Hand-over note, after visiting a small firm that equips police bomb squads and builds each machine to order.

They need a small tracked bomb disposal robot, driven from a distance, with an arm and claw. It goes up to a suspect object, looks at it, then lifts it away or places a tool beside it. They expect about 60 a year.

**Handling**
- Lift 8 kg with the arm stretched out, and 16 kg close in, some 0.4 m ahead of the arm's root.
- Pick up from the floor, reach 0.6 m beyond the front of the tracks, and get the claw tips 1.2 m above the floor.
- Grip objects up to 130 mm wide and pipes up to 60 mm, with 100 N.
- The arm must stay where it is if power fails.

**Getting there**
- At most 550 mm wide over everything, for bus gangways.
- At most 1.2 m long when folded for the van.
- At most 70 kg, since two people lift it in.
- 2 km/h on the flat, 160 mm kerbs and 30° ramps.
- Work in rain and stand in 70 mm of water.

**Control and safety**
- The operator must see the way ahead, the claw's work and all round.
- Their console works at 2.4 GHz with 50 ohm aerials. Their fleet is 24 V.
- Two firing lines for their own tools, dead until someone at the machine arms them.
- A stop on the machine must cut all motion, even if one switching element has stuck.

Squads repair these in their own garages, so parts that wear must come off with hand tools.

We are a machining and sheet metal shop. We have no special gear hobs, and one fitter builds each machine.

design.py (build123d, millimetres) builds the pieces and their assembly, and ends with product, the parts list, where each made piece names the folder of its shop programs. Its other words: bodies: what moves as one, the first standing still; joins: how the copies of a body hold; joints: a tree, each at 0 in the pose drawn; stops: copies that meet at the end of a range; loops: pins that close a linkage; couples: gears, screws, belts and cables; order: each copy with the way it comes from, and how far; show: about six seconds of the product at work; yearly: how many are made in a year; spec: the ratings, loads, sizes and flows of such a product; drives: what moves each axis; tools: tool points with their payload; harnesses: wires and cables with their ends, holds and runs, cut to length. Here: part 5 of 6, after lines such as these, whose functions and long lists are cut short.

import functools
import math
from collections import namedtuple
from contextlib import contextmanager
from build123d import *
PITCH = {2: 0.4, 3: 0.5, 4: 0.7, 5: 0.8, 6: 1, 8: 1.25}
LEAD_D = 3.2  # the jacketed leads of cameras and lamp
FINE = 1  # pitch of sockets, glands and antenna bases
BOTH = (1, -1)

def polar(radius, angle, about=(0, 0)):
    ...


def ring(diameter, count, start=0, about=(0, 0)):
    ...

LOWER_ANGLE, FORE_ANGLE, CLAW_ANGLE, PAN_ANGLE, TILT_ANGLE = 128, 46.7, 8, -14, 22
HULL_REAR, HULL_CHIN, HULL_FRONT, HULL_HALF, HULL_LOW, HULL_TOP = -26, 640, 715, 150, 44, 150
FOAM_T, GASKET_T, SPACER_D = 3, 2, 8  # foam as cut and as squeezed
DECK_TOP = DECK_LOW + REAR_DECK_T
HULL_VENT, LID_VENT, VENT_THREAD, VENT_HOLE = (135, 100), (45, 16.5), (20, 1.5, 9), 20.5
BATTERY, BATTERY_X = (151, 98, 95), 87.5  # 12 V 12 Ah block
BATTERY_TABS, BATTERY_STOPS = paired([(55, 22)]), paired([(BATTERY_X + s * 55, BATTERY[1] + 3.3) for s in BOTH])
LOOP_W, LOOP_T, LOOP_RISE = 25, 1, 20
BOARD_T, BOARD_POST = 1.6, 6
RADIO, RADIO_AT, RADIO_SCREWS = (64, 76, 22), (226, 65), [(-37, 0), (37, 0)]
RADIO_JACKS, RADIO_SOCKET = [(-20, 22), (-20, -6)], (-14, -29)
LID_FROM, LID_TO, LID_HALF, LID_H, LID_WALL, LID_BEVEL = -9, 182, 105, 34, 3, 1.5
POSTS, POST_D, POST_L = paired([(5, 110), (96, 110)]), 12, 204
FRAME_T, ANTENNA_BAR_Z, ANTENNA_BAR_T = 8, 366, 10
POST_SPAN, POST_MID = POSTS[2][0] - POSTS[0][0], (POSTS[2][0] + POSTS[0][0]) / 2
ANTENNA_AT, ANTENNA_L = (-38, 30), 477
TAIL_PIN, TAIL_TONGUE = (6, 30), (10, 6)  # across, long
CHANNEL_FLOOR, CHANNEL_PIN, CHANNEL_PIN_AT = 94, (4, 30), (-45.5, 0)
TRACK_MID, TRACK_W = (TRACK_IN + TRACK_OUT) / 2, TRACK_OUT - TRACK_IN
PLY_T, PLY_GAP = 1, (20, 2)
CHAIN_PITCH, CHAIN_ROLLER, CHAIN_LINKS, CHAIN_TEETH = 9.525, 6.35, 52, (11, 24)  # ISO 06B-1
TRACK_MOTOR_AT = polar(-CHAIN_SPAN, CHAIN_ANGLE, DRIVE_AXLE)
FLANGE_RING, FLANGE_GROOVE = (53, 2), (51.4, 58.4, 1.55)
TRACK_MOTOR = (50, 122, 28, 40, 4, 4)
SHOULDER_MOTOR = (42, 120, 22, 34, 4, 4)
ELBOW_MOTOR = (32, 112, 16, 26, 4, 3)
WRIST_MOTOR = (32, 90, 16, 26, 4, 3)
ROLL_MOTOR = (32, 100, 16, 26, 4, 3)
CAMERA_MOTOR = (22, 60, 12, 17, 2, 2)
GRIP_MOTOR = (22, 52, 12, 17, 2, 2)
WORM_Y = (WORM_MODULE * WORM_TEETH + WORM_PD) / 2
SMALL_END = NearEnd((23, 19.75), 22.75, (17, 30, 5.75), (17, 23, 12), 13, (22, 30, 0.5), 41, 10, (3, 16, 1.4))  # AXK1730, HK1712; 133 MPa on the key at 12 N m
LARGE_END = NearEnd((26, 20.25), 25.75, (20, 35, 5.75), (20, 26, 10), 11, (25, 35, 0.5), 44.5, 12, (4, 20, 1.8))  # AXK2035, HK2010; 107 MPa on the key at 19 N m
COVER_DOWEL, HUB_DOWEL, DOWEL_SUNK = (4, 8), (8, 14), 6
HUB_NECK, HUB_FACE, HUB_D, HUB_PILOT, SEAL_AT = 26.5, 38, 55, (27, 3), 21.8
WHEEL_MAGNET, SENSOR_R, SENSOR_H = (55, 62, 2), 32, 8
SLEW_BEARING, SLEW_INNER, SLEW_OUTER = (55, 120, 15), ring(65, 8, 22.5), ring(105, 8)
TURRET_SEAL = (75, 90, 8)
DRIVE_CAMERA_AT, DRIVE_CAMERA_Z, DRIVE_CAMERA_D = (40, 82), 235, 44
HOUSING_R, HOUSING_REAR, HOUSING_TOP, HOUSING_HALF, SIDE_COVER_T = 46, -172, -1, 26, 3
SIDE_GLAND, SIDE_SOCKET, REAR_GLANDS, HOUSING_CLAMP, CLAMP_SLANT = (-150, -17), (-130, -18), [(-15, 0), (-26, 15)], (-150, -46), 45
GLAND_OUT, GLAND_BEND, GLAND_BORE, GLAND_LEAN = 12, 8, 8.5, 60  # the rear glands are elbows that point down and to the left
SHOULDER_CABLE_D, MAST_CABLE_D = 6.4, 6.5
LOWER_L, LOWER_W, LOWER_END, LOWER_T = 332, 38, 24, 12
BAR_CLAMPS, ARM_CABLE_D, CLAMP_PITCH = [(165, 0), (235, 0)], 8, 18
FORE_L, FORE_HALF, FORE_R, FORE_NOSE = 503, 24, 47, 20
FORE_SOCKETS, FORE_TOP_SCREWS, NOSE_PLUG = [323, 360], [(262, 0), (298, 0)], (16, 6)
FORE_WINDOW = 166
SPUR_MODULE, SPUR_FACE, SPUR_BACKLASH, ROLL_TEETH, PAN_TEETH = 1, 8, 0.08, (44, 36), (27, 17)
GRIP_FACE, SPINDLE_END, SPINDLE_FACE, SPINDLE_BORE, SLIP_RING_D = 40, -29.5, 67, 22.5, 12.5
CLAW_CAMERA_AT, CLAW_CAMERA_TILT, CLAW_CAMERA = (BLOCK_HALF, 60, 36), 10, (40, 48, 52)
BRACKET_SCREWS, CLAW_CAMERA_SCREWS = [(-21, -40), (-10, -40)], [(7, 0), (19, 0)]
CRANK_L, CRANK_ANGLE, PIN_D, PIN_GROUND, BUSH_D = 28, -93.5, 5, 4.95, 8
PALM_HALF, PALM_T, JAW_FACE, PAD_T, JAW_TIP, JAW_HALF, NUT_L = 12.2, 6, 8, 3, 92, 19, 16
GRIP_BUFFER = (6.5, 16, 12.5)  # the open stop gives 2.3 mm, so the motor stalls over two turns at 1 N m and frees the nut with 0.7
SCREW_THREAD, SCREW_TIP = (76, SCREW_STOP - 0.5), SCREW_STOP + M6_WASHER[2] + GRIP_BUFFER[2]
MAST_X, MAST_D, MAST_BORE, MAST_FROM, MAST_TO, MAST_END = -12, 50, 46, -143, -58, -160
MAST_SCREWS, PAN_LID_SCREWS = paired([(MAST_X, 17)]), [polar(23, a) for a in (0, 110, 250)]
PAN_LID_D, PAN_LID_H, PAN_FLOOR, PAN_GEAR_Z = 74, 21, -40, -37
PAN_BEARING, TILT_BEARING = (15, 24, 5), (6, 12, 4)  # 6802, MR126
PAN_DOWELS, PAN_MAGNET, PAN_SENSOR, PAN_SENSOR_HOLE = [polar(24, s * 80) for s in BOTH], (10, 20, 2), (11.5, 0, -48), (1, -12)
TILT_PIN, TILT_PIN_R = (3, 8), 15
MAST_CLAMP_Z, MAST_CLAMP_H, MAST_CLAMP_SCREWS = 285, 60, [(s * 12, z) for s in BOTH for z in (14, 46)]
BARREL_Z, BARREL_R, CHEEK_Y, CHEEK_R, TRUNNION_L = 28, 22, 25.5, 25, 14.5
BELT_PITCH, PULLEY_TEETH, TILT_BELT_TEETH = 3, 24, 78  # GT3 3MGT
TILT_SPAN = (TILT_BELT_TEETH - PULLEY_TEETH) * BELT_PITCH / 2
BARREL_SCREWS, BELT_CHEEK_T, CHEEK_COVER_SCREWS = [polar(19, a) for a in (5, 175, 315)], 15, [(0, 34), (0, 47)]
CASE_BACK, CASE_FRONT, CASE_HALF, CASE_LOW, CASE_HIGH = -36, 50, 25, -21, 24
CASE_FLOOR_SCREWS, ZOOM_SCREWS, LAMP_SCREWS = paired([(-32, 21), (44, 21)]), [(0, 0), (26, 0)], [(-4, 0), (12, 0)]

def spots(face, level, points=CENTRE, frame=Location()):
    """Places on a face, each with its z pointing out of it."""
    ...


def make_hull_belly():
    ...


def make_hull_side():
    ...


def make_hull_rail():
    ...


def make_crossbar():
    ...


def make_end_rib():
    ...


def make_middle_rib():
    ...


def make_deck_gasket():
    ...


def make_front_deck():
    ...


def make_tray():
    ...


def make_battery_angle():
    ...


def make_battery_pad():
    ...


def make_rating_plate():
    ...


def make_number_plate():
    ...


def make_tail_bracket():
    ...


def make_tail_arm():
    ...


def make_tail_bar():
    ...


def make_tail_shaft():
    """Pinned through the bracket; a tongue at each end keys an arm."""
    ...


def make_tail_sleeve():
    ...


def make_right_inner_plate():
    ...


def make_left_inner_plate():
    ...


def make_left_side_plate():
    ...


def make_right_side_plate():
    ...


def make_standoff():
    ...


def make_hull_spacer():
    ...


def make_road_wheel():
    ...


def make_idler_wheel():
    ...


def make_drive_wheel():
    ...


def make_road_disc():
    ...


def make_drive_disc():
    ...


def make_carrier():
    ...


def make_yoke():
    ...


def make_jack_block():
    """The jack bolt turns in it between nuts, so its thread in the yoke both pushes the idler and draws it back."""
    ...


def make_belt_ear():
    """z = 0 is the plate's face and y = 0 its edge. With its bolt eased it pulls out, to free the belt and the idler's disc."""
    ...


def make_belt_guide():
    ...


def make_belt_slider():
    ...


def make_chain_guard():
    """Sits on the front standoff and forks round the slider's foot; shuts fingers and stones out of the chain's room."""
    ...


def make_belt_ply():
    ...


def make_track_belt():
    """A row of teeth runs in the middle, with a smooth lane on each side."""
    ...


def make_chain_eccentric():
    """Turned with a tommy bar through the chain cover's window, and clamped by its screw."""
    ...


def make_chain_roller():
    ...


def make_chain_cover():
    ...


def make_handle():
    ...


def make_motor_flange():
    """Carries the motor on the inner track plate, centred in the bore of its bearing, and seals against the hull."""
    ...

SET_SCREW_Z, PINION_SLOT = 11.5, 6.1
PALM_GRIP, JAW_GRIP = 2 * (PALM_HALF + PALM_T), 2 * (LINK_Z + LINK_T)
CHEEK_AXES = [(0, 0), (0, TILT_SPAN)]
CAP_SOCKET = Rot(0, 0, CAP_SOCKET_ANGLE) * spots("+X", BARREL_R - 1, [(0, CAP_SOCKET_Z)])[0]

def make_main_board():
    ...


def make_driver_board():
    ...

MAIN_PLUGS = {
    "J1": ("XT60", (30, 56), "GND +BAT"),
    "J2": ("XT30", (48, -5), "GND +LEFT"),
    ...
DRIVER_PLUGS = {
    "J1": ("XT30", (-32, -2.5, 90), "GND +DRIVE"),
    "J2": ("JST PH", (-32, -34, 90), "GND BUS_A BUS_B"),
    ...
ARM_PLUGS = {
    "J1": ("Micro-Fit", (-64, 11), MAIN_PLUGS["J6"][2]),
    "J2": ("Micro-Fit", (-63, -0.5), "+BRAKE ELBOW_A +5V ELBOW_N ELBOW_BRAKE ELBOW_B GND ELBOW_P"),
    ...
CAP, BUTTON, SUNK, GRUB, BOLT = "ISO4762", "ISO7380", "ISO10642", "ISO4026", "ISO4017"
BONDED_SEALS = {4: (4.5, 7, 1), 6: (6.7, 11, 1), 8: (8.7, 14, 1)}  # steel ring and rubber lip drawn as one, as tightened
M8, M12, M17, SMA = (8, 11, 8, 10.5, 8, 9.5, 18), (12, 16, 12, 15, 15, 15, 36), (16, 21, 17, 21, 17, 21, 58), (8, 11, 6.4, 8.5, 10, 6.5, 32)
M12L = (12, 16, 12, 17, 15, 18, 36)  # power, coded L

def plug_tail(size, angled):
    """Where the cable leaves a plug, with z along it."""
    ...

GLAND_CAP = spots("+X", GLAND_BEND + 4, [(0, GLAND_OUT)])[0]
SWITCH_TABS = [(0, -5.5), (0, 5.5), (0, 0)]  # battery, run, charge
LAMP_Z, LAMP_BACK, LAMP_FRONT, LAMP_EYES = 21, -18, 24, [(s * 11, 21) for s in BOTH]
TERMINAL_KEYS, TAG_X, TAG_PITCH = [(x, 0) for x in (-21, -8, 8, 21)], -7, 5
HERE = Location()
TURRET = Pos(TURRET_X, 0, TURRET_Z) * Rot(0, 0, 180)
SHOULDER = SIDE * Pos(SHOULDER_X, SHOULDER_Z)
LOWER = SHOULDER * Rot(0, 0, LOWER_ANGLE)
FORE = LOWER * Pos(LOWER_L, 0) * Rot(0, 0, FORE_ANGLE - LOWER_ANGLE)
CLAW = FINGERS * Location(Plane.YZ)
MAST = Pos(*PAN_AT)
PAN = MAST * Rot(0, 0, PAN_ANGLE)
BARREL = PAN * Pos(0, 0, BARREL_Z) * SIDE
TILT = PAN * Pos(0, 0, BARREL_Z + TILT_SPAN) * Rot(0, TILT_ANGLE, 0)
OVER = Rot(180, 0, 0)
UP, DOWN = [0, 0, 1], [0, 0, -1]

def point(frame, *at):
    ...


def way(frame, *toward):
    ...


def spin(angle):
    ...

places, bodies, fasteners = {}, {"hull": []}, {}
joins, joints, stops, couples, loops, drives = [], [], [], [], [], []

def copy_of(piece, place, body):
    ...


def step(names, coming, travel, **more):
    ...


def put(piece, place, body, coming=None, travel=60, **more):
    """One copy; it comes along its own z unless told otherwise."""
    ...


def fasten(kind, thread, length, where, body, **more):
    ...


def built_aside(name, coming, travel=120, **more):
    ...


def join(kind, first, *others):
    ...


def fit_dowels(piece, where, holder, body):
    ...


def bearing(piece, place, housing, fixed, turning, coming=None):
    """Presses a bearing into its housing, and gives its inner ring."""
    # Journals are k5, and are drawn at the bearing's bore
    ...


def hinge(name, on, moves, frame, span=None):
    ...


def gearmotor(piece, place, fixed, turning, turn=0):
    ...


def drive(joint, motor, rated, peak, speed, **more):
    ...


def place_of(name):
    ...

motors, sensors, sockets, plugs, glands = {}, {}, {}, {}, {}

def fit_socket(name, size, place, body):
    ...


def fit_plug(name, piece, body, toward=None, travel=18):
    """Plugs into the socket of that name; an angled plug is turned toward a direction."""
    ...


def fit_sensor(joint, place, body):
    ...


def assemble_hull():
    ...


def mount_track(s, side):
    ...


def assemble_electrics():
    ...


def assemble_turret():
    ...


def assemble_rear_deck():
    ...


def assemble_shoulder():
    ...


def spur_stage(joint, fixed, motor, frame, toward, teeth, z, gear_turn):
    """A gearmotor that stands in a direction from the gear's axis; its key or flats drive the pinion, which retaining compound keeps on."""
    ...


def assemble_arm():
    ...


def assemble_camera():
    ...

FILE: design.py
def assemble_head():
    left, right = BARREL * Pos(0, 0, -CHEEK_Y), BARREL * Pos(0, 0, CHEEK_Y)
    races = [bearing("Tilt bearing", left * Pos(0, TILT_SPAN, -TILT_BEARING[2]), put("Belt cheek", left, "pan"), "pan", "tilt")]
    motor = gearmotor("Tilt gearmotor", left * OVER, "pan", "tilt motor")
    fasten(CAP, 2, 6, spots("-Z", -3, ring(*CAMERA_MOTOR[3:5]), left), "pan")
    barrel = put("Tilt barrel", BARREL, "pan", travel=80)
    with built_aside("camera", way(BARREL), 80):
        pins = assemble_camera()
    with built_aside("cap cheek", way(BARREL), 40):
        races.append(bearing("Tilt bearing", right * Pos(0, TILT_SPAN), put("Cap cheek", right, "pan"), "pan", "tilt", way(BARREL, *DOWN)))
        fit_socket("cheek", "M8", right * CAP_SOCKET, "pan")
    fasten(CAP, 3, 60, spots("-Z", 12 - BELT_CHEEK_T, BARREL_SCREWS, left), "pan")
    with built_aside("tilt belt", way(BARREL, *DOWN), 30):  # the pulleys go on with the belt round them
        pulleys = [put("Tilt pulley", place, body) for place, body in zip(spots("-Z", -5.5, CHEEK_AXES, left), ("tilt motor", "tilt"))]
        belt = put("Tilt belt", left * Pos(0, 0, -10), "pan", in_place="wound")
    for pair in (*zip(pins, races), *zip(pulleys, (motor[1], pins[0]))):
        join("press", *pair)
    put("Cheek cover", left * Pos(0, 0, -BELT_CHEEK_T - 2), "pan", way(BARREL, *DOWN))
    fasten(BUTTON, 3, 8, spots("-Z", -BELT_CHEEK_T - 2, CHEEK_COVER_SCREWS, left), "pan")
    hinge("tilt", "pan", "tilt", BARREL * Pos(0, TILT_SPAN), [TILT_ANGLE - 90, TILT_ANGLE + 90])
    hinge("tilt motor", "pan", "tilt motor", left)
    couples.append({"follows": "tilt motor", "drive": "tilt", "between": pulleys, "belt": belt})
    drive("tilt", motor, 2, 2.2, 45)
    return barrel


def assemble_camera_post():
    tube = MAST * Pos(MAST_X, 0)
    clamp = Pos(*POSTS[2], MAST_CLAMP_Z) * spin(math.degrees(math.atan2(tube.position.Y - POSTS[2][1], tube.position.X - POSTS[2][0])))
    with built_aside("camera post", way(clamp, 1, 0, 0), 200):
        fit_dowels("Cover dowel", spots("+Z", -PAN_LID_H, PAN_DOWELS, MAST), put("Pan housing", MAST, "hull"), "hull")
        fit_sensor("pan", MAST * Pos(*PAN_SENSOR), "hull")
        motor = spur_stage("pan", "hull", CAMERA_MOTOR, MAST, 180, PAN_TEETH, (PAN_FLOOR - 3, PAN_FLOOR, PAN_GEAR_Z), PAN_ANGLE)
        with built_aside("pan lid", UP):
            lid = put("Pan lid", MAST, "hull")
            with built_aside("pan spindle", UP, 60):  # the upper bearing is pressed onto the spindle by its inner ring, then into the lid by its outer ring
                spindle, seat = put("Pan spindle", PAN, "pan"), MAST * Pos(0, 0, -PAN_BEARING[2])
                races = [copy_of("Pan bearing outer ring", seat, "hull"), copy_of("Pan bearing inner ring", seat, "pan")]
                step(races, DOWN, 50)
            join("press", races[0], lid)
            # The lower bearing is pressed by both rings at once, with spindle and lid on a stepped anvil
            join("press", spindle, races[1], bearing("Pan bearing", MAST * Pos(0, 0, -PAN_LID_H), lid, "hull", "pan", DOWN))
            put("Pan shim", PAN * Pos(0, 0, -PAN_LID_H - 1), "pan", DOWN)
            gear = put("Pan gear", PAN * Pos(0, 0, PAN_GEAR_Z), "pan", DOWN)
            fasten(GRUB, 4, 5, spots("+X", 11.5, [(0, SET_SCREW_Z)], place_of(gear)), "pan")
            join("glue", spindle, put("Pan magnet", spots("-Z", PAN_GEAR_Z, frame=PAN)[0], "pan"))
        fasten(CAP, 3, 12, spots("+Z", -15, PAN_LID_SCREWS, MAST), "hull")
        with built_aside("camera head", UP):
            join("press", spindle, assemble_head())
        with built_aside("mast", DOWN):
            join("weld", put("Mast tube", tube * Pos(0, 0, MAST_FROM), "hull"), put("Mast clamp", clamp, "hull", way(clamp, -1, 0, 0)))
        with built_aside("mast cap", DOWN):
            put("Mast cap", tube * Pos(0, 0, MAST_END), "hull")
            fit_socket("mast", "M12", spots("-Z", MAST_END, frame=tube)[0], "hull")
        fasten(CAP, 4, 100, spots("-Z", MAST_END + 7, MAST_SCREWS, MAST), "hull")
    put("Mast clamp cap", clamp, "hull", way(clamp, -1, 0, 0))
    fasten(CAP, 5, 16, spots("-X", -6, MAST_CLAMP_SCREWS, clamp), "hull")
    hinge("pan", "hull", "pan", MAST, [-180 - PAN_ANGLE, 180 - PAN_ANGLE])
    drive("pan", motor, 2, 3, 90)


def assemble_frame():
    top = DECK_TOP + LID_H + POST_L
    put("Frame top", Pos(0, 0, top), "hull")
    fasten(SUNK, 5, 20, spots("+Z", top + FRAME_T, POSTS), "hull")
    for s in BOTH:
        place = Pos(POST_MID, s * POSTS[0][1], ANTENNA_BAR_Z) * (HERE if s > 0 else OVER)
        put("Antenna bar", place, "hull", [0, s, 0])
        put("Antenna clamp", place, "hull", [0, -s, 0])
        put("Antenna knob", spots("-Y", -12, frame=place)[0], "hull")
        put("Antenna", Pos(*point(place, *ANTENNA_AT, s * ANTENNA_BAR_T / 2)), "hull")


CABLE_CLAMPS = [(spots("-Z", -HOUSING_HALF, [HOUSING_CLAMP], SHOULDER)[0] * spin(CLAMP_SLANT), "turret")] + [
    (place, "lower link") for place in spots("-Z", -HUB_FACE - LOWER_T, BAR_CLAMPS, LOWER)]


def plug_in():
    fit_plug("deck motor", "M12L angled plug", "hull", (1, 0.3, 0), 60)
    for name in ("arm", "tools"):
        fit_plug("deck " + name, "M17 angled plug", "hull", (1, 0.3, 0))
        fit_plug("junction " + name, "M17 straight plug", "forearm")
    for side in ("left", "right"):
        fit_plug(f"deck {side} antenna", "SMA straight plug", "hull")
        fit_plug(side + " camera", "M8 angled plug", "turret", DOWN)
    fit_plug("deck shoulder", "M12 angled plug", "hull", (1, 0.3, 0), 60)
    fit_plug("shoulder", "M12 angled plug", "turret", (1, 0, -0.15))
    fit_plug("deck mast", "M12 angled plug", "hull", (-1, 0.3, 0))
    fit_plug("mast", "M12 angled plug", "hull", (-1, 0, 0))
    fit_plug("forearm claw", "M12 angled plug", "forearm", way(FORE, 1, 0, -0.5))
    fit_plug("claw", "M12 angled plug", "claw block", way(CLAW, 0, -1, 0))
    fit_plug("cheek", "M8 straight plug", "pan")
    fit_plug("camera", "M8 angled plug", "tilt", way(TILT))
    for place, body in CABLE_CLAMPS:
        put("Cable clamp", place, body, travel=25)
        fasten(CAP, 4, 16, [place * Pos(0, 0, 12)], body)


assemble_hull()
mount_track(1, "right")
mount_track(-1, "left")
assemble_electrics()
assemble_turret()
assemble_rear_deck()
assemble_shoulder()
assemble_arm()
assemble_frame()
assemble_camera_post()
plug_in()


# ---------------------------------------------------------------- wiring
# +BAT    24 V (29 V off the charger) from two 12 V batteries in series, through the 25 A breaker and the main switch to the main board.
# +PACK   3.5 A from the charging socket through a diode and a 5 A fuse; its lead is sized for the breaker.
#         The main switch gives the batteries to the robot or to the charger, never to both.
# +DRIVE  24 V 25 A behind two cut-offs in series, each on its own contact of the stop button: relay K1 (30 A at 28 V DC) and a solid-state switch.
#         Either cuts every drive and the firing circuits, and sets all seven brakes. K1 closes on a precharge of 1.3 A and opens after the switch;
#         the controller reads both contacts and the volts behind each cut-off, and doesn't start if one has stuck.
# +LEFT, +RIGHT  24 V, each fused at 15 A from +DRIVE, to a driver board, which fuses its track at 10 A, its joint at 7.5 A and +BRAKE at 1 A.
# +ARM    24 V, fused at 10 A from +DRIVE, up the arm cable to the arm board, which fuses the elbow at 5 A and +BRAKE at 1 A.
# +FIRE   24 V, fused at 5 A from +DRIVE, through the arming key. A relay shorts each tool's pair, and parts it from the robot, until it is armed.
#         Each output limits itself to 1.8 A, into a short too; its current and its relay's state are read back.
# +12V    fused at 1.5 A on the main board, for four cameras and the lamp; +RADIO at 1 A; +STOP at 0.5 A. +5V, 1 A on each board, for encoders and Hall sensors.
# VIDEO_GND  the cameras' own return, on the screens of their video cores; it meets GND only at the video switch.
# Driver board-1: left track with brake and encoder; turret with brake, encoder and Hall angle sensor.
# Driver board-2: right track with brake and encoder; shoulder with brake by its motor cable, encoder and Hall angle sensor by the shoulder cable.
# Arm board: elbow and wrist with brakes, encoders and Hall angle sensors; roll with brake and encoder and grip by the claw cable, grip through the slip ring.
# Main board: pan with encoder and Hall angle sensor, tilt with encoder, zoom and lamp by the mast cable; two tool outputs by the tool cable;
# the RS-485 bus to the other boards; an inclinometer, by which the controller limits the loaded arm's reach to the side.
harnesses = []
MOTOR_WIRES = {"TRACK": ("AWG18 silicone", 7), "JOINT": ("AWG18 silicone", 5), "ELBOW": ("AWG20 silicone", 3.75), "WRIST": ("AWG22 silicone", 1.9),
               "ROLL": ("AWG26 PTFE", 0.8), "GRIP": ("AWG26 PTFE", 0.8), "PAN": ("AWG28 PTFE", 0.25), "TILT": ("AWG28 PTFE", 0.25)}
WIRES = {f"{motor}_{pole}": (f"{size} {colour}", amps) for motor, (size, amps) in MOTOR_WIRES.items() for pole, colour in (("P", "red"), ("N", "blue"))}
WIRES.update({motor + "_BRAKE": ("AWG24 PTFE grey", 0.3) for motor in ("TRACK", "JOINT", "ELBOW", "WRIST")})
WIRES["ROLL_BRAKE"], ROLL_FEED = ("AWG26 PTFE grey", 0.1), {"+BRAKE": ("AWG26 PTFE red", 0.1)}  # a small brake, on thin wires
WIRES.update({f"{net}_{k}": ("AWG22 silicone " + colour, 2) for net, colour in (("TOOL", "red"), ("RETURN", "black")) for k in (1, 2)})
WIRES.update({"+ARM": ("AWG16 silicone red", 7.9), "+12V": ("AWG26 PTFE orange", 0.7), "+5V": ("AWG28 PTFE violet", 0.05), "GND": ("AWG26 PTFE black", 0.7),
              "+BRAKE": ("AWG24 PTFE red", 0.3), "LAMP": ("AWG26 PTFE brown", 0.35), "+RADIO": ("AWG26 PTFE orange", 0.7), "VIDEO_GND": ("AWG26 PTFE black", 0.5)})


def wire_for(net):
    return WIRES.get(net, ("AWG28 PTFE " + {"_A": "white", "_B": "green"}.get(net[-2:], "yellow"), 0.02))


def on_board(board, ref, **more):
    """An end is its description and its nets from pin 1 on."""
    table = {"Main": MAIN_PLUGS, "Driver": DRIVER_PLUGS, "Arm": ARM_PLUGS}[board.split()[0]]
    return {"board": board, "ref": ref, "keyed": "labelled, and cut to reach its own socket", **more}, table[ref][2]


def leads(copy, place, nets, by="lead", circle=None, **more):
    """Wires that leave a unit along z."""
    count = len(nets.split())
    pins = {str(k + 1): point(place, *p) for k, p in enumerate(ring(circle or 1.5 + 0.4 * count, count, 90))}
    return {"on": copy, "by": by, "at": point(place), "out": way(place), "pins": pins, **more}, nets


def own(copy, face, height, at=(0, 0)):
    return spots(face, height, [at], place_of(copy))[0]


def behind(socket, nets, **more):
    return leads(sockets[socket], own(sockets[socket], "-Z", -4), nets, "solder", **more)


def motor_nets(name):
    return f"{name}_P {name}_A +5V +BRAKE {name}_N {name}_B GND {name}_BRAKE" if name + "_BRAKE" in WIRES else f"{name}_P {name}_A +5V {name}_N {name}_B GND"


def motor_end(joint, size, nets, by="lead"):
    return leads(motors[joint], own(motors[joint], "-Z", -size[1]), nets, by)


def sensor_end(joint, net, by="lead"):
    return leads(sensors[joint], own(sensors[joint], "-Y", -6, (0, 3)), "+5V GND " + net, by)


def plugged(name, nets, **more):
    size, form = plugs[name].split()[:2]
    tail = place_of(plugs[name]) * plug_tail({"M8": M8, "M12": M12, "M12L": M12L, "M17": M17, "SMA": SMA}[size], form == "angled")
    pins = min(count for count in (3, 4, 5, 8, 12, 17) if count >= len(nets.split()))
    kind = {"SMA": size, "M12L": f"M12 power {pins}"}.get(size, f"{size} {pins}")
    return {"on": sockets[name], "drawn": plugs[name], "by": kind, "at": point(tail), "out": way(tail), "keyed": "coded insert", **more}, nets


def hold(frame, at, along, **how):
    return {**how, "at": point(frame, *at), "along": way(frame, *along)}


def through(frame, *points):
    return [point(frame, *p) for p in points]


def fan_out(ends, hub, others, sizes):
    """A wire for each net that the hub shares with another end; a net that stands twice has a pin for each wire."""
    wires, used, hub_nets = [], [], ends[hub][1].split()
    for other in others:
        for pin, net in enumerate(ends[other][1].split(), 1):
            pins = [k for k, name in enumerate(hub_nets, 1) if name == net]
            if pins:
                wires.append([net, f"{hub}.{pins[used.count(net) % len(pins)]}", f"{other}.{pin}", *sizes.get(net, wire_for(net))])
                used.append(net)
    return wires


def cores(kind, d, first, second, nets, heavy=()):
    """The first cores may be heavy ones, each given by its colour and size and its amps."""
    sizes = [*heavy, *[(wire_for(net)[0].split()[-1], wire_for(net)[1]) for net in nets.split()[len(heavy):]]]
    return {"kind": kind, "d": d, "from": first, "to": second, "cores": [[net, str(k), str(k), *sizes[k - 1]] for k, net in enumerate(nets.split(), 1)]}


def video_tail(wires):
    """One thin screened cable in place of the video wires and their return."""
    (first, _), (second, _) = [pin.split(".") for pin in wires[0][1:3]]
    return {"kind": f"{len(wires)}x0.08 screened robot cable", "d": 1 + 0.4 * len(wires), "from": first, "to": second,
            "cores": [[net, a.split(".")[1], b.split(".")[1], size.split()[-1], amps] for net, a, b, size, amps in wires]}


def harness(name, after, ends, runs, holds=None, sizes=None, wires=None, cables=(), screened=False):
    """Unless wires or cables are given, loose wires run from the first end to the others."""
    hub, *others = ends
    wires = wires or ([] if cables else fan_out(ends, hub, others, sizes or {}))
    video = [wire for wire in wires if screened and wire[0].startswith("VIDEO")]
    harnesses.append({"name": name, **({"after": after} if after else {}), "ends": {key: end for key, (end, _) in ends.items()}, "holds": holds or {},
                      "runs": list(runs), "wires": [wire for wire in wires if wire not in video], "cables": [*cables, *([video_tail(video)] if video else [])]})


def lead_set(name, after, first, length, second, points=(), cover=None, **more):
    run = ["a", length, *points, "b"]
    harness(name, after, {"a": first, "b": second}, [{"via": run, "cover": cover} if cover else run], **more)


def gland_ends(name, nets):
    """The gland's grip on a lead, and the end of the lead's jacket inside the wall."""
    place, body = place_of(glands[name]), next(body for body, members in bodies.items() if glands[name] in members)
    return hold(place, (0, 0, 6), DOWN, by=glands[name]), ({"by": "strip", "body": body, **hold(place, (0, 0, -7), DOWN)}, nets)


def sealed_lead(name, after, unit, kind, lengths, socket, points=(), inside=()):
    """A unit's own lead enters a housing by a gland, and its cores go on to a socket."""
    gland, strip = gland_ends(name.lower(), unit[1])
    ends = {"socket": socket, "strip": strip, "unit": unit}
    harness(name, after, ends, [["unit", lengths[0], *points, "gland", 13, "strip"], ["strip", lengths[1], *inside, "socket"]], {"gland": gland},
            wires=fan_out(ends, "socket", ["strip"], {}), cables=[cores(kind, LEAD_D, "unit", "strip", unit[1])])


ARM_RETURN = {"GND": ("AWG16 silicone black", WIRES["+ARM"][1])}
ARM_CORES = [(colour + " 1.5 mm2", WIRES["+ARM"][1]) for colour in ("black", "red")]
MAIN, ARM, DRIVERS = "Main board-1", "Arm board-1", {"left": "Driver board-1", "right": "Driver board-2"}
ARM_NETS, TOOL_NETS, MAST_NETS, CLAW_NETS = MAIN_PLUGS["J12"][2] + " " + MAIN_PLUGS["J6"][2], MAIN_PLUGS["J7"][2], MAIN_PLUGS["J8"][2], ARM_PLUGS["J4"][2].rstrip(" -")
SHOULDER_NETS, JOINT_NETS, HEAD_NETS = DRIVER_PLUGS["J6"][2] + " " + MAIN_PLUGS["J9"][2], DRIVER_PLUGS["J4"][2], "+12V VIDEO_GND VIDEO_MAST ZOOM LAMP"
CAMERA_LEAD = "3x0.14 screened cable"


def arm_wires(ends):
    """An arm socket's two power pins go to an XT30, and the rest to a signal plug."""
    power = fan_out(ends, "socket", ["power"], ARM_RETURN)
    return power + [[net, f"socket.{len(power) + k}", f"signals.{k}", *wire_for(net)] for k, net in enumerate(ends["signals"][1].split(), 1)]

def wire_supply():
    def spade(copy, face, height, at):
        place = own(copy, face, height, at)
        return {"on": copy, "by": "spade 6.3", "at": point(place), "out": way(place)}, ""

    (plus, left_minus), (right_plus, minus) = [[spade(f"Battery-{k}", "+X", x, (y, BATTERY[2] + 4.6)) for x, y in BATTERY_TABS] for k in (1, 2)]
    breaker, switch = [spade("Breaker-1", "+Z", 26, (0, -7 * s)) for s in BOTH], [spade("Main switch-1", "-Z", -34, at) for at in SWITCH_TABS]
    red, black = ("AWG12 silicone red", 25), ("AWG12 silicone black", 25)
    harness("Battery link", MAIN, {"a": left_minus, "b": right_plus}, [["a", 75, [170, 0, 160], "b"]], wires=[["MID", "a.1", "b.1", *black]])
    # Both battery leads are sleeved, as they pass the edge of the deck's hatch
    harness("Breaker feed", MAIN, {"a": plus, "b": breaker[0]}, [{"via": ["a", 170, [172, 71, 148], [188, 56, 128], [255, 45, 128], "b"], "cover": "red sleeve"}],
            wires=[["+BAT", "a.1", "b.1", *red]])
    harness("Switch feed", MAIN, {"a": breaker[1], "b": switch[0]}, [["a", 150, [300, 55, 125], [325, 75, 110], [305, 92, 90], "b"]], wires=[["+BAT", "a.1", "b.1", *red]])
    harness("Supply", MAIN, {"board": on_board(MAIN, "J1"), "minus": minus, "switch": switch[1]},
            [{"via": ["minus", 180, [172, -71, 148], [190, -65, 128], [245, -15, 125], "board"], "cover": "sleeve"},
             ["switch", 160, [275, 105, 92], [262, 80, 110], [266, 30, 122], "board"]],
            wires=[["GND", "minus.1", "board.1", *black], ["+BAT", "switch.1", "board.2", *red]])
    harness("Charging", MAIN, {"board": on_board(MAIN, "J14"), "socket": behind("deck charger", "CHARGER GND", circle=6), "switch": (switch[2][0], "+PACK")},
            [["socket", 145, "board"], ["switch", 190, "board"]],
            sizes={"CHARGER": ("AWG16 silicone red", 3.5), "GND": ("AWG16 silicone black", 3.5), "+PACK": (red[0], 3.5)})


def wire_hull():
    for s, side, power, bus, mounts, lengths in ((1, "left", "J2", "J4", (1, 3), (135, 100, 100)), (-1, "right", "J3", "J5", (2, 4), (55, 45, 175))):
        driver, motor = DRIVERS[side], motors[side + " track"]
        lead_set(side.title() + " driver feed", MAIN, on_board(MAIN, power), lengths[0], on_board(driver, "J1"),
                 wires=[["GND", "a.1", "b.1", "AWG16 silicone black", 12], [f"+{side.upper()}>+DRIVE", "a.2", "b.2", "AWG16 silicone red", 12]])
        lead_set(side.title() + " driver bus", MAIN, on_board(MAIN, bus), lengths[1], on_board(driver, "J2"), cover="twisted")
        outlet = spots("-Z", TRACK_MOTOR_AT[1] - 0.45 * TRACK_MOTOR[0], [(TRACK_MOTOR_AT[0], (HULL_HALF - 115) * s)])[0]
        ties = {name: hold(place_of(f"Tie mount-{k}"), (0, 0, 7), (-1, 0, 0), tie=f"Tie mount-{k}") for name, k in zip(("rear", "front"), mounts)}
        harness(side.title() + " track motor", "Tie mount-1",
                {"motor": leads(motor, outlet, motor_nets("TRACK")), "power": on_board(driver, "J3"), "encoder": on_board(driver, "J5")},
                [{"via": ["motor", 85, "front", 126, "rear"], "cover": "braid"}, ["rear", 115, "power"], ["rear", 120, "encoder"]], ties)
        jack = {"on": "Radio-1", "by": "SMA", "at": point(own("Radio-1", "+Z", RADIO[2] + 7, RADIO_JACKS[s < 0])), "out": UP, "keyed": "either will do"}
        lead_set(side.title() + " radio lead", MAIN, (jack, "RF"), lengths[2], behind(f"deck {side} antenna", "RF"),
                 cables=[{"kind": "coax RG178", "d": 1.8, "from": "a", "to": "b"}])
    ends = {"motor": motor_end("turret", WRIST_MOTOR, motor_nets("JOINT")), "power": on_board(DRIVERS["left"], "J4"),
            "signals": on_board(DRIVERS["left"], "J6"), "sensor": sensor_end("turret", "ANGLE", "solder")}
    harness("Turret", "Deck gasket-1", ends,
            [["motor", 115, "power"], ["motor", 110, "signals"],
             ["sensor", 215, *through(TURRET, (*polar(SENSOR_R, 238), -21), (0, -27, -40), (60, -20, -40)), "signals"]],
            wires=fan_out(ends, "motor", ["power"], {}) + fan_out(ends, "signals", ["motor", "sensor"], {}))
    harness("Shoulder socket", MAIN, {"socket": behind("deck shoulder", SHOULDER_NETS), "signals": on_board(DRIVERS["right"], "J6"), "video": on_board(MAIN, "J9")},
            [["socket", 160, "signals"], ["socket", 135, "video"]], screened=True)
    lead_set("Shoulder motor socket", MAIN, behind("deck motor", JOINT_NETS, circle=6), 150, on_board(DRIVERS["right"], "J4"))
    ends = {"socket": behind("deck arm", ARM_NETS, circle=8), "power": on_board(MAIN, "J12"), "signals": on_board(MAIN, "J6")}
    harness("Arm socket", MAIN, ends, [["socket", 125, "power"], ["socket", 125, "signals"]], wires=arm_wires(ends), screened=True)
    lead_set("Tool socket", MAIN, behind("deck tools", TOOL_NETS), 125, on_board(MAIN, "J7"))
    lead_set("Arming switch", MAIN, leads("Arming switch-1", own("Arming switch-1", "-Z", -31), MAIN_PLUGS["J13"][2], "solder", 8), 125, on_board(MAIN, "J13"),
             sizes=dict.fromkeys(("+FIRE", "ARMED"), ("AWG20 silicone red", 4)))
    lead_set("Mast socket", MAIN, behind("deck mast", MAST_NETS), 150, on_board(MAIN, "J8"), screened=True)
    lead_set("Stop button", MAIN, leads("Stop button-1", own("Stop button-1", "-Z", -31), MAIN_PLUGS["J10"][2], "solder", 8), 105, on_board(MAIN, "J10"),
             sizes=dict.fromkeys(("+STOP", "COIL"), ("AWG24 PTFE red", 0.1)))
    port = {"on": "Radio-1", "by": "JST PH 5", "at": point(own("Radio-1", "+Z", RADIO[2], RADIO_SOCKET)), "out": UP, "row": [1, 0, 0]}
    lead_set("Radio", MAIN, (port, MAIN_PLUGS["J11"][2]), 70, on_board(MAIN, "J11"))


def wire_shoulder():
    def strip(k, nets):
        return {"by": "strip", "body": "turret", **hold(place_of(f"Large gland-{k}") * GLAND_CAP, (0, 0, -2), DOWN)}, nets

    def gland(k):
        return {"gland": hold(place_of(f"Large gland-{k}") * GLAND_CAP, (0, 0, 6), DOWN, by=f"Large gland-{k}")}

    def bend(k):
        return through(place_of(f"Large gland-{k}"), (2.5, 0, GLAND_OUT - 2.5), (0, 0, 0))

    def terminals(x, nets):
        return leads(motors["shoulder"], spots("+Y", SHOULDER_MOTOR[0] / 2 - 0.2 - WORM_Y, [(x, 0)], SHOULDER)[0], nets, "solder")

    left, right = "+12V VIDEO_GND VIDEO_LEFT", "+12V VIDEO_GND VIDEO_RIGHT"
    side_gland, side_strip = gland_ends("right camera", right)
    ends = {"strip": strip(1, SHOULDER_NETS), "motor": terminals(-140, "+5V GND JOINT_A JOINT_B"), "sensor": sensor_end("shoulder", "ANGLE", "solder"),
            "left": behind("shoulder", left), "right": side_strip}
    wires = fan_out(ends, "strip", list(ends)[1:], {})
    ends.update(deck=plugged("deck shoulder", SHOULDER_NETS, fitted_in_place=True), camera=plugged("right camera", right, fitted_in_place=True))
    coil = [[355, -27, 179], [397, -10, 170], [433, 15, 164], [457, 52, 164], [451, 92, 171], [416, 98, 194], [395, 62, 211]]
    runs = [["deck", 355, *coil, "gland", 8, "strip"], ["strip", 26, *bend(1), "fork"], ["fork", 36, "motor"], ["fork", 155, point(SHOULDER, -90, -17, -16), "sensor"],
            ["fork", 50, "left"], ["fork", 40, "right"], ["camera", 125, [485, -80, 196], [445, -65, 220], "side gland", 13, "right"]]
    fork = hold(SHOULDER, (HOUSING_REAR + 7, *REAR_GLANDS[0]), (1, 0, 0))
    harness("Shoulder cable", glands["right camera"], ends, runs, {**gland(1), "fork": fork, "side gland": side_gland}, wires=wires,
            cables=[cores("9x0.25 robot cable, video cores screened", SHOULDER_CABLE_D, "deck", "strip", SHOULDER_NETS), cores(CAMERA_LEAD, LEAD_D, "camera", "right", right)])
    lead_set("Left camera", None, plugged("shoulder", left), 140, plugged("left camera", left), [[512, 52, 220], [530, 60, 198], [515, 78, 182]],
             cables=[cores(CAMERA_LEAD, LEAD_D, "a", "b", left)])
    ends = {"strip": strip(2, JOINT_NETS), "motor": terminals(-118, JOINT_NETS), "deck": plugged("deck motor", JOINT_NETS, fitted_in_place=True)}
    coil = [[345, -6, 179], [384, 2, 169], [420, 19, 164], [444, 50, 164], [439, 80, 178], [410, 79, 196], [395, 43, 204]]
    harness("Shoulder motor cable", sockets["shoulder"], ends, [["deck", 340, *coil, "gland", 8, "strip"], ["strip", 83, *bend(2), "motor"]], gland(2),
            wires=fan_out(ends, "strip", ["motor"], {}), cables=[cores("4x0.75 robot cable", SHOULDER_CABLE_D, "deck", "strip", JOINT_NETS)])


def wire_arm():
    hybrid = "2x1.5 + 6x0.25 hybrid robot cable, video cores screened, bus pair twisted"
    for s, name, nets, kind, beside, lengths in ((1, "arm", ARM_NETS, hybrid, HERE, (345, 460, 345)), (-1, "tools", TOOL_NETS, "4x1.0 robot cable", Pos(-8, 12, 6), (360, 440, 360))):
        holds = {key: hold(place, (0, s * CLAMP_PITCH / 2, ARM_CABLE_D / 2), (1, 0, 0), by=f"Cable clamp-{k + 1}")
                 for k, (key, (place, _)) in enumerate(zip(("housing", "low", "high"), CABLE_CLAMPS))}
        # The turret's slack: these coil to the right, the shoulder's low to the left, all clear of the belts.
        coil = through(beside, (355, -20, 195), (373, -53, 211), (384, -67, 248), (389, -43, 280), (392, -2, 276))
        harness(name.title() + " cable", None, {"deck": plugged("deck " + name, nets), "junction": plugged("junction " + name, nets)},
                [["deck", lengths[0], *coil, "housing", lengths[1], *through(SHOULDER, (-105, -66 - 6 * s, -42), (-20, -50 - 4 * s, -45), (48, 0, -58), (-5, 70, -58)), "low", 70, "high",
                  lengths[2], *through(FORE, (-35, -20, -60), (-88, 35, -54), (-40, 85, -45)), "junction"]], holds,
                cables=[cores(kind, ARM_CABLE_D, "deck", "junction", nets, ARM_CORES if name == "arm" else ())])
    ends = {"socket": behind("junction arm", ARM_NETS, circle=8), "power": on_board(ARM, "J8", after=ARM, fitted_in_place=True),
            "signals": on_board(ARM, "J1", after=ARM, fitted_in_place=True)}
    window = through(FORE, (FORE_WINDOW + 2, WORM_Y + 6, -22), (185, WORM_Y + 9, 12))
    harness("Arm board feed", sockets["junction arm"], ends, [["socket", 135, *window, "power"], ["socket", 120, *window, "signals"]], wires=arm_wires(ends), screened=True)
    tags = own("Tool terminals-1", "-X", TAG_X, (0, 5.5))
    terminals = {"on": "Tool terminals-1", "by": "solder", "at": point(tags), "out": way(tags), "row": way(tags, 0, 1, 0), "pitch": TAG_PITCH, "after": "Tool terminals-1"}
    slack = through(FORE, (165, WORM_Y - 16, -48), (162, WORM_Y + 2, -48), (148, WORM_Y - 2, -38), (176, WORM_Y, -27.5))  # lets the terminals be held 50 off for the iron
    lead_set("Tool terminals", sockets["junction tools"], behind("junction tools", TOOL_NETS), 150, (terminals, TOOL_NETS), slack)
    for joint, size, plug, hall, s, x, lengths in (("elbow", ELBOW_MOTOR, "J2", "J5", 1, 0, (65, 230)), ("wrist", WRIST_MOTOR, "J3", "J6", -1, FORE_L, (55, 200))):
        lead_set(joint.title() + " motor", ARM, motor_end(joint, size, motor_nets(joint.upper())), lengths[0], on_board(ARM, plug))
        way_out = through(FORE, *[(x + s * along, y, z) for along, y, z in ((19, 31, -19), (34, 34, -20.5), (52, 33, -20), (80, 32, -16.5), (125, 32, -16.5))])
        lead_set(joint.title() + " sensor", sensors[joint], sensor_end(joint, joint.upper() + "_ANGLE"), lengths[1], on_board(ARM, hall, after=ARM), way_out)
    lead_set("Claw socket", ARM, behind("forearm claw", CLAW_NETS), 45, on_board(ARM, "J4"), sizes=ROLL_FEED)
    lead_set("Aiming camera socket", ARM, behind("forearm spare", ARM_PLUGS["J7"][2]), 36, on_board(ARM, "J7"))


def wire_claw():
    lead_set("Claw cable", None, plugged("forearm claw", CLAW_NETS), 350, plugged("claw", CLAW_NETS),
             through(FORE, (420, 75, -32), (432, 5, -34), (462, -45, -70)), cables=[cores("13x0.14 robot cable, video core screened", 5.5, "a", "b", CLAW_NETS)])
    grip, socket, stator, rotor = "GRIP_P GRIP_N", behind("claw", CLAW_NETS), "Slip ring stator-1", "Slip ring rotor-1"
    lead_set("Roll motor", stator, socket, 62, motor_end("roll", ROLL_MOTOR, motor_nets("ROLL")), through(CLAW, (4, 18, -66), (0, 28, -78)), sizes=ROLL_FEED)
    lead_set("Slip ring", stator, socket, 42, leads(stator, own(stator, "+Y", SLIP_RING_D / 2, (0, -56)), grip), [point(CLAW, -8, 22, -48)])
    camera = leads("Claw camera-1", own("Claw camera-1", "-Z", -CLAW_CAMERA[2] / 2, (33, -8)), "+12V VIDEO_GND VIDEO_CLAW", circle=1.2)
    sealed_lead("Claw camera", glands["claw camera"], camera, CAMERA_LEAD, (128, 62), socket, [point(CLAW, 58, 40, -65)], [point(CLAW, 2, 19, -66)])
    lead_set("Grip motor", motors["grip"], leads(rotor, own(rotor, "+Z", SPINDLE_END + 4), grip), 64, motor_end("grip", GRIP_MOTOR, grip, "solder"),
             through(CLAW, *[(*polar(7.5, 90 * k), SPINDLE_END + 8 + 1.4 * k) for k in range(5)]))


def wire_camera_post():
    tie = hold(place_of("Frame post-1"), ((POST_D + MAST_CABLE_D) / 2, 0, 42), UP, tie="Frame post-1")  # keeps the loop off the track
    harness("Mast cable", None, {"a": plugged("deck mast", MAST_NETS), "b": plugged("mast", MAST_NETS)},
            [["a", 232, [170, 116, 192], [135, 108, 197], [96, 97, 196], [40, 100, 200], "tie", 150, [22, 126, 266], [30, 150, 235], "b"]],
            {"tie": tie}, cables=[cores("16x0.14 cable, video core screened", MAST_CABLE_D, "a", "b", MAST_NETS)])
    lead_set("Pan motor", "@camera head", behind("mast", MAST_NETS), 100, motor_end("pan", CAMERA_MOTOR, motor_nets("PAN")))
    lead_set("Pan sensor", sensors["pan"], behind("mast", MAST_NETS, after="@camera head"), 175, sensor_end("pan", "PAN_ANGLE"),
             through(MAST, (*PAN_SENSOR_HOLE, MAST_TO - 10), (*PAN_SENSOR_HOLE, PAN_SENSOR[2])))
    harness("Mast", "Tilt barrel-1", {"socket": behind("mast", MAST_NETS), "tilt": motor_end("tilt", CAMERA_MOTOR, motor_nets("TILT")),
                                      "cheek": behind("cheek", HEAD_NETS, after=sockets["cheek"])},
            [{"via": ["socket", 216, *through(MAST, (0, 0, -70), (0, 0, 5)), "barrel"], "cover": "sleeve"},
             ["barrel", 42, *through(BARREL, (0, -13, 38), (0, -6, 43)), "tilt"], ["barrel", 52, "cheek"]],
            {"barrel": hold(BARREL, (0, -14, 20), UP, by="glue", on="Tilt barrel-1")}, screened=True)
    lead_set("Camera cable", None, plugged("cheek", HEAD_NETS), 205, plugged("camera", HEAD_NETS), through(BARREL, (-50, 90, 54), (-48, 145, 44), (-32, 156, 10)),
             cables=[cores("5x0.14 screened robot cable", 4.2, "a", "b", HEAD_NETS)])
    socket = behind("camera", HEAD_NETS)
    lead_set("Zoom camera", sockets["camera"], socket, 70, leads("Zoom camera-1", own("Zoom camera-1", "-X", -8, (-6, -8)), "+12V VIDEO_GND VIDEO_MAST ZOOM"))
    lamp = leads("Lamp-1", own("Lamp-1", "-X", LAMP_BACK, (0, LAMP_Z + 4)), "+12V LAMP", circle=1.2)
    sealed_lead("Lamp", sockets["camera"], lamp, "2x0.14 cable", (92, 52), socket, [point(TILT, -64, -6, 31)])
    for s, side, k in ((1, "left", 1), (-1, "right", 2)):
        clips = {name: hold(place_of(f"Cable clip-{k + 2 * n}"), (0, 9, 3.5), (s, 0, 0), by=f"Cable clip-{k + 2 * n}") for n, name in enumerate(("rear", "middle", "front"))}
        harness(side.title() + " antenna", None, {"a": leads(f"Antenna-{k}", own(f"Antenna-{k}", "-Z", -16), "RF"), "b": plugged(f"deck {side} antenna", "RF")},
                [["a", 222, [-10, 135 * s, 270], [-42, 124 * s, 190], "rear", 79, "middle", 52, "front", 155, [170, 115 * s, 200], [192, 88 * s, 226], "b"]],
                clips, cables=[{"kind": "coax 50 ohm", "d": 4, "from": "a", "to": "b"}])


wire_supply()
wire_hull()
wire_shoulder()
wire_arm()
wire_claw()
wire_camera_post()


# ---------------------------------------------------------------- bill of materials
SHEET, ALLOY, STRONG, STEEL, STAINLESS, BRONZE, ACETAL = ("aluminium 5052-H32", "aluminium 6061-T6", "aluminium 7075-T6", "steel C45", "stainless steel 303",
                                                          "phosphor bronze", "acetal (POM)")
OLIVE, BLACK, DARK, YELLOW, BRIGHT = "#55574f paint", "#1b1c1e paint", "#38373c plastic", "#eeb420 plastic", "stainless steel"
ANODISED = "#1b1c1e anodised"
MADE = [
    (SHEET, OLIVE, "Hull belly, Hull side, Chain cover"),
    (SHEET, ANODISED, "Cheek cover, Camera floor"),
    (SHEET, "aluminium", "Tray, Battery angle, Rating plate, Number plate"),
    (ALLOY, OLIVE, "Hull rail, Crossbar, End rib, Middle rib, Rear deck, Front deck, Battery lid, Right inner plate, Left inner plate, Right side plate, Left side plate, "
                   "Shoulder housing, Shoulder cover, Brace, Forearm, Elbow cover, Middle cover, Wrist cover"),
    (ALLOY, "#55574f anodised", "Turret plate"),
    (STRONG, OLIVE, "Right bar, Left bar"),
    (ALLOY, ANODISED, "Frame post, Frame top, Tail bracket, Tail arm, Tail bar, Standoff, Hull spacer, Drive wheel, Road wheel, Idler wheel, Carrier, Yoke, "
                   "Jack block, Belt ear, Camera stand, Junction box, Tool peg, Claw block, Claw front, Motor cover, Palm block, Palm plate, Jaw, Claw camera bracket, "
                   "Mast clamp, Mast clamp cap, Mast tube, Mast cap, Pan housing, Pan lid, Tilt barrel, Belt cheek, Cap cheek, Camera case"),
    (ALLOY, "aluminium", "Worm cradle, Shoulder cradle, Motor plate, Shoulder motor plate, Turret case, Worm sleeve, Shoulder sleeve, Chain eccentric"),
    (STRONG, ANODISED, "Bar hub, Drive hub, Shaft cap, Roll spindle, Inner link, Outer link, Antenna bar, Antenna clamp, Tail shaft"),
    (STEEL, "blackened steel", "Long shaft, Short shaft"),
    ("case-hardening steel 16MnCr5", "blackened steel", "Roll gear, Roll pinion, Pan gear, Pan pinion"),
    ("case-hardening steel 16MnCr5", "steel", "Worm, Shoulder worm"),
    (STAINLESS, BRIGHT, "Grip screw, Palm pin, Jaw pin, Pan spindle, Idle trunnion, Drive trunnion"),
    ("stainless steel 304", BRIGHT, "Handle"),
    (BRONZE, "bronze", "Worm wheel"),
    (BRONZE, "#1b1c1e blackened", "Grip nut, Link bush"),
    (ACETAL, DARK, "Road disc, Drive disc"),
    (ACETAL, "black plastic", "Belt slider, Chain roller"),
    (ACETAL, "#d5d6dc plastic", "Tail sleeve"),
    ("PA12", "black plastic", "Belt guide, Chain guard, Cable clamp"),
    ("rubber NR", "black rubber", "Track belt"),
    ("rubber EPDM", "black rubber", "Jaw pad, Vee pad"),
    ("foam", "black rubber", "Deck gasket, Lid gasket, Battery pad, Slip ring mount"),  # closed-cell EPDM
    ("mild steel S235", "blackened steel", "Motor flange"),
    ("acrylic", "clear", "Camera window"),
    ("FR4", "green plastic", "Main board, Driver board, Arm board"),
]
pieces = {name: {"folder": name.lower().replace(" ", "_"), "material": material, "finish": finish} for material, finish, names in MADE for name in names.split(", ")}


def stud(d, z0, z1, pitch=FINE):
    return [{"male": True, "d": d, "pitch": pitch, "from": [0, 0, z0], "to": [0, 0, z1]}]


def tapped(where, d, depth, pitch=None):
    return [{"male": False, "d": d, "pitch": pitch or PITCH[d], "from": point(place), "to": point(place, 0, 0, -depth)} for place in where]


def buy(piece, what, finish, grams=None, threads=None, **more):
    pieces[piece] = {"bought": what, "finish": finish, **({"grams": grams} if grams else {}), **({"threads": threads} if threads else {}), **more}


pieces["Grip screw"]["threads"] = stud(8, *SCREW_THREAD, PITCH[8])
pieces["Grip nut"]["threads"] = tapped(spots("+X", NUT_L / 2), 8, NUT_L)
for name, (kind, size, length) in fasteners.items():
    buy(name, f"{kind} M{size}x{length}", BRIGHT if kind == BUTTON or (kind, size, length) == (SUNK, 4, 16) else "blackened steel")
for name, what, size, grams in [
        ("Track", "24 V 150 W 16:1, 6 N m, with encoder and spring brake", TRACK_MOTOR, 1450),
        ("Shoulder", "24 V 120 W 113:1, 19 N m, with encoder and spring brake", SHOULDER_MOTOR, 950),
        ("Elbow", "24 V 90 W 123:1, 12 N m, with encoder and spring brake", ELBOW_MOTOR, 530),
        ("Wrist", "24 V 45 W 123:1, 5.5 N m, with encoder and spring brake", WRIST_MOTOR, 410),
        ("Roll", "24 V 20 W 411:1, 7 N m, with encoder and spring brake", ROLL_MOTOR, 420), ("Grip", "24 V 20 W 62:1, 0.85 N m", GRIP_MOTOR, 105),
        ("Pan", "24 V 6 W 231:1, 1.4 N m, with encoder", CAMERA_MOTOR, 110), ("Tilt", "24 V 6 W 690:1, 2.2 N m, with encoder", CAMERA_MOTOR, 115)]:
    what = f"planetary gear motor {size[0]} mm {what}"
    buy(name + " gearmotor", what, "steel", grams, tapped(spots("+Z", 0, ring(*size[3:5])), size[5], 2.4 * size[5]))
    buy(name + " gearmotor shaft", what, "steel", 12 if size == ROLL_MOTOR else {22: 5, 50: 36}.get(size[0], 19))
for name, what, grams in [("Wheel", "sealed ball bearing 6808-2RS C3 40 x 52 x 7", 33), ("Joint", "sealed ball bearing 6906-2RS 30 x 47 x 9", 48),
                          ("Roll", "sealed ball bearing 6806-2RS 30 x 42 x 7", 24),
                          ("Grip", "sealed ball bearing 6901-2RS 12 x 24 x 6", 11), ("Pan", "sealed ball bearing 6802-2RS 15 x 24 x 5", 7.5),
                          ("Tilt", "sealed ball bearing MR126-2RS 6 x 12 x 4", 1.8), ("Motor", "sealed ball bearing 6901-2RS C3 12 x 24 x 6", 11)]:
    buy(name + " bearing outer ring", what, "steel", round(2 * grams / 3, 1))
    buy(name + " bearing inner ring", what, "steel", round(grams / 3, 1))
for name, what, grams in [("Far", "needle thrust bearing AXK1226 12 x 26 with washers, static 30 kN", 17),
                          ("Near", "needle thrust bearing AXK1730 17 x 30 with washers, static 39 kN", 19),
                          ("Shoulder", "needle thrust bearing AXK2035 20 x 35 with washers, static 58 kN", 29), ("Grip", "thrust ball bearing F8-16M 8 x 16 x 5, static 4.9 kN", 4)]:
    buy(name + " thrust bearing housing washer", what, "steel", round(grams / 4, 1))
    buy(name + " thrust bearing shaft washer", what, "steel", round(3 * grams / 4, 1))
buy("Far needle bearing", "drawn cup needle bearing HK1210 12 x 16 x 10", "steel", 4.6)
buy("Near needle bearing", "drawn cup needle bearing HK1712 17 x 23 x 12", "steel", 12)
buy("Shoulder needle bearing", "drawn cup needle bearing HK2010 20 x 26 x 10", "steel", 12)
buy("Worm shim", "shim ring DIN 988 {} x {} x {}".format(*SMALL_END.shim), "steel", 1.3)
buy("Shoulder shim", "shim ring DIN 988 {} x {} x {}".format(*LARGE_END.shim), "steel", 1.8)
buy("M12T socket", "M12 power panel socket IP67, coded T", "nickel", 10, stud(M12[0], -4, 0) + stud(M12[2], 2.5, M12[4]))
for name, size, grams, finish, forms in [("M8", M8, 4, YELLOW, ("straight", "angled")), ("M12", M12, 10, YELLOW, ("angled",)), ("M12L", M12L, 14, "black plastic", ("angled",)),
                                         ("M17", M17, 30, "black plastic", ("straight", "angled")), ("SMA", SMA, 3, "black plastic", ("straight",))]:
    buy(name + " socket", name + " panel socket IP67", "nickel", grams, stud(size[0], -4, 0) + stud(size[2], 2.5, size[4]))
    buy(name + " plug nut", name + " cable plug IP67", "nickel", grams / 2, tapped(spots("-Z", 2.5), size[2], size[4] - 2.5, FINE))
    for form in forms:
        buy(f"{name} {form} plug", name + " cable plug IP67", finish, grams)
SLEW, SLIP_RING = "bolted crossed roller bearing 55 x 120 x 15, static 29.5 kN", "capsule slip ring 12.5 mm, 4 ways of 2 A"
TERMINALS, PLUNGER = "sealed push terminal strip, 4 poles, solder tags behind", "indexing plunger M8 x 1 with pull ring"
buy("Slew bearing outer ring", SLEW, "steel", 631)
buy("Slew bearing inner ring", SLEW, "steel", 369, tapped(spots("+Z", SLEW_BEARING[2], SLEW_INNER), 5, SLEW_BEARING[2]))
buy("Slip ring stator", SLIP_RING, "black plastic", 8)
buy("Slip ring rotor", SLIP_RING, "black plastic", 4)
buy("Tool terminals", TERMINALS, "black plastic", 24)
buy("Terminal keys", TERMINALS, "#c8231c plastic", 6)
buy("Drive chain", f"roller chain ISO 06B-1, {CHAIN_LINKS} links", "blackened steel", 200)
buy("Motor sprocket", f"sprocket 06B-1, {CHAIN_TEETH[0]} teeth, bore 12 with keyway", "steel", 55, tapped(spots("-X", -11, [(0, 10)]), 4, 5))
buy("Wheel sprocket", f"plate sprocket 06B-1, {CHAIN_TEETH[1]} teeth, bore 44", "steel", 100)
buy("Sprocket key", "parallel key DIN 6885 B 4 x 4 x 12", "steel", 1.5)
buy("Tilt pulley", f"timing pulley GT3 3MGT, {PULLEY_TEETH} teeth", "aluminium", 9)
buy("Belt ply", f"endless band of aramid cord {TRACK_W} x {PLY_T}, dipped in rubber", "black rubber", 165, material="rubber")
buy("Tilt belt", f"timing belt GT3 {TILT_BELT_TEETH * BELT_PITCH}-3MGT-6", "black rubber", 4, material="rubber")
buy("Lock nut", "ISO4035 M8", BRIGHT)
buy("Crank pin", f"ISO2338 {PIN_D}x{JAW_GRIP}", "steel")
buy("Pin clip", "DIN6799 4", "blackened steel", flexible=True)
buy("Spindle ring", "shaft circlip SW 30 x 1.5 without lugs", "blackened steel", 3, material="spring steel", flexible=True)
buy("Hub seal", "ORING 27.5x1.5", "black rubber")
buy("Flange seal", "ORING {}x{}".format(*FLANGE_RING), "black rubber")
buy("Turret seal", "rotary shaft seal {} x {} x {}, type A, NBR".format(*TURRET_SEAL), "black rubber", 24, material="rubber")
buy("Hub dowel", "ISO2338 {}x{}".format(*HUB_DOWEL), "steel")
buy("Tail pin", "ISO2338 {}x{}".format(*TAIL_PIN), BRIGHT)
buy("Channel pin", "ISO2338 {}x{}".format(*CHANNEL_PIN), BRIGHT)
buy("Tilt pin", "ISO2338 {}x{}".format(*TILT_PIN), BRIGHT)
buy("Cover dowel", "ISO2338 {}x{}".format(*COVER_DOWEL), "steel")
buy("Disc washer", "ISO7089 M6", "blackened steel")
for size, grams in ((4, 0.15), (6, 0.35), (8, 0.6)):
    buy(f"Bonded seal M{size}", "bonded seal M{}, {} x {} x {}, nitrile".format(size, *BONDED_SEALS[size]), "zinc steel", grams)
buy("Knob washer", "NYLON M5", "black plastic")
buy("Deck spacer", f"aluminium round spacer M4 x {GASKET_T}, plain, outside {SPACER_D}", "aluminium", 0.2)
buy("Magnet", "ring magnet {} x {} x {}, magnetised across its diameter".format(*WHEEL_MAGNET), "nickel", 9.5)
buy("Pan magnet", "ring magnet {} x {} x {}, magnetised across its diameter".format(*PAN_MAGNET), "nickel", 3.5)
buy("Lifting loop", f"self-adhesive webbing handle {LOOP_W} mm, for 10 kg", "black plastic", 7, material="webbing")
buy("Pan shim", "shim ring DIN 988 15 x 18 x 1", "steel", 0.6)
buy("Grip buffer", "polyurethane buffer {1} x {0} x {2}, 90 Shore A, 390 N/mm".format(*GRIP_BUFFER), "black rubber", 2.5, material="rubber")
buy("Wide washer", "stainless washer 4.3 x 15 x 1.5", BRIGHT, 2)
buy("Lid knob", "star knob screw M5x35", "black plastic", 11, stud(5, -35, 0, PITCH[5]))
buy("Antenna knob", "star knob screw M5x20", "black plastic", 9, stud(5, -20, 0, PITCH[5]))
buy("Board post", "hexagon standoff M3 x 6, male and female", "brass", 1.3, stud(3, -4, 0, PITCH[3]) + tapped(spots("+Z", BOARD_POST), 3, 5.2))
buy("Dust cap", "M12 sealing cap", "black plastic", 2, tapped(spots("-Z", 6), 12, 9, FINE))
buy("Large gland", f"snap elbow cable gland M12 x 1 for {SHOULDER_CABLE_D} mm, folded to 90 degrees after fitting", "black plastic", 7, stud(12, -4, 0))
buy("Small gland", f"cable gland M8 x 1 for {LEAD_D} mm, IP68", "black plastic", 3, stud(8, -4, 0))
buy("Filler plug", "grease filler plug M8 x 1", "black plastic", 3, stud(8, -5, 0))
buy("Nose plug", "hexagon socket plug M16 x 1, aluminium", ANODISED, 3, stud(NOSE_PLUG[0], -NOSE_PLUG[1], 0))
buy("Vent plug", "membrane vent plug M12 x 1", "black plastic", 3, stud(12, -4, 0))
buy("Battery vent", "labyrinth vent M20 x 1.5 with seal, 1.8 cm2 free, IP55", "#6d6f68 plastic", 5, stud(VENT_THREAD[0], -VENT_THREAD[2], 0, VENT_THREAD[1]))
buy("Vent nut", "gland lock nut M20 x 1.5", "black plastic", 1.5, tapped(spots("+Z", 5), VENT_THREAD[0], 5, VENT_THREAD[1]))
buy("Plunger body", PLUNGER, "blackened steel", 10, stud(8, -10, 0))
buy("Plunger pin", PLUNGER, BRIGHT, 6)
buy("Tie mount", "adhesive cable tie mount 19 x 19", "black plastic", 1)
buy("Cable clip", "nylon P-clip for 4 mm cable", "black plastic", 1)
buy("Antenna", "collinear antenna 2.4 GHz 8 dBi, 50 ohm, M12 stud", "black plastic", 130, stud(12, -ANTENNA_BAR_T, 0))
buy("Battery", "sealed lead-acid battery 12 V 12 Ah", "#2b2b2e plastic", 3900)
buy("Radio", "data and video radio module 2.4 GHz, 12 V 8 W", "aluminium", 160)
buy("Breaker", "thermal circuit breaker 25 A 32 V, SAE type II: open until the power is switched off", "black plastic", 25)
buy("Main switch", "rotary changeover battery switch, run - off - charge, 32 V 40 A IP67", "black plastic", 35, stud(16, -8, 0))
buy("Arming switch", "key switch 16 mm, 1 NO, 32 V 5 A IP67", "nickel", 25, stud(16, -8, 0))
buy("Stop button", "emergency stop button 16 mm, 2 NC, positive opening, IP67", "#8c1d18 plastic", 20, stud(16, -8, 0))
buy("Hall sensor", "flange Hall angle sensor 5 V, absolute, for a ring magnet", "black plastic", 3)
buy("Drive camera", "bullet camera 12 V 2 W IP67", BLACK, 120, tapped(spots("-Y", -DRIVE_CAMERA_D / 2), 5, 10) + tapped(spots("-Z", -38), 8, 5, FINE))
buy("Claw camera", "box camera with lamps 12 V 3 W IP67", "#6d6f68 paint", 130, tapped(spots("-Z", -CLAW_CAMERA[2] / 2, CLAW_CAMERA_SCREWS), 3, 7))
buy("Zoom camera", "zoom camera block 12 V 3 W, serial control", "black plastic", 75, tapped(spots("-Z", CASE_LOW, ZOOM_SCREWS), 3, 7))
buy("Lamp", "twin LED lamp 12 V 4 W IP67", BLACK, 80, tapped(spots("-Z", 0, LAMP_SCREWS), 3, 7))


def copies(name, piece):
    return [place * piece for place in places[name]]


if __name__ == "__main__":
    assembly = Compound(children=[
        *copies("Hull belly", make_hull_belly()),  # Hull belly
        *copies("Crossbar", make_crossbar()),  # Crossbar
        *copies("Hull side", make_hull_side()),  # Hull side
        *copies("End rib", make_end_rib()),  # End rib
        *copies("Middle rib", make_middle_rib()),  # Middle rib
        *copies("Hull rail", make_hull_rail()),  # Hull rail
        *copies("Rating plate", make_rating_plate()),  # Rating plate
        *copies("Number plate", make_number_plate()),  # Number plate
        *copies("Tail bracket", make_tail_bracket()),  # Tail bracket
        *copies("Tail shaft", make_tail_shaft()),  # Tail shaft
        *copies("Tail bar", make_tail_bar()),  # Tail bar
        *copies("Tail sleeve", make_tail_sleeve()),  # Tail sleeve
        *copies("Tail arm", make_tail_arm()),  # Tail arm
        *copies("Right inner plate", make_right_inner_plate()),  # Right inner plate
        *copies("Jack block", make_jack_block()),  # Jack block
        *copies("Belt slider", make_belt_slider()),  # Belt slider
        *copies("Standoff", make_standoff()),  # Standoff
        *copies("Chain guard", make_chain_guard()),  # Chain guard
        *copies("Drive wheel", make_drive_wheel()),  # Drive wheel
        *copies("Road wheel", make_road_wheel()),  # Road wheel
        *copies("Idler wheel", make_idler_wheel()),  # Idler wheel
        *copies("Carrier", make_carrier()),  # Carrier
        *copies("Yoke", make_yoke()),  # Yoke
        *copies("Road disc", make_road_disc()),  # Road disc
        *copies("Drive disc", make_drive_disc()),  # Drive disc
        *copies("Motor flange", make_motor_flange()),  # Motor flange
        *copies("Chain eccentric", make_chain_eccentric()),  # Chain eccentric
        *copies("Chain roller", make_chain_roller()),  # Chain roller
        *copies("Right side plate", make_right_side_plate()),  # Right side plate
        *copies("Handle", make_handle()),  # Handle
        *copies("Chain cover", make_chain_cover()),  # Chain cover
        *copies("Belt guide", make_belt_guide()),  # Belt guide
        *copies("Track belt", make_track_belt()),  # Track belt
        *copies("Belt ply", make_belt_ply()),  # Belt ply
        *copies("Belt ear", make_belt_ear()),  # Belt ear
        *copies("Hull spacer", make_hull_spacer()),  # Hull spacer
        *copies("Left inner plate", make_left_inner_plate()),  # Left inner plate
        *copies("Left side plate", make_left_side_plate()),  # Left side plate
        *copies("Tray", make_tray()),  # Tray
        *copies("Battery angle", make_battery_angle()),  # Battery angle
        *copies("Battery pad", make_battery_pad()),  # Battery pad
        *copies("Driver board", make_driver_board()),  # Driver board
        *copies("Main board", make_main_board()),  # Main board
        *copies("Deck gasket", make_deck_gasket()),  # Deck gasket
        *copies("Front deck", make_front_deck()),  # Front deck
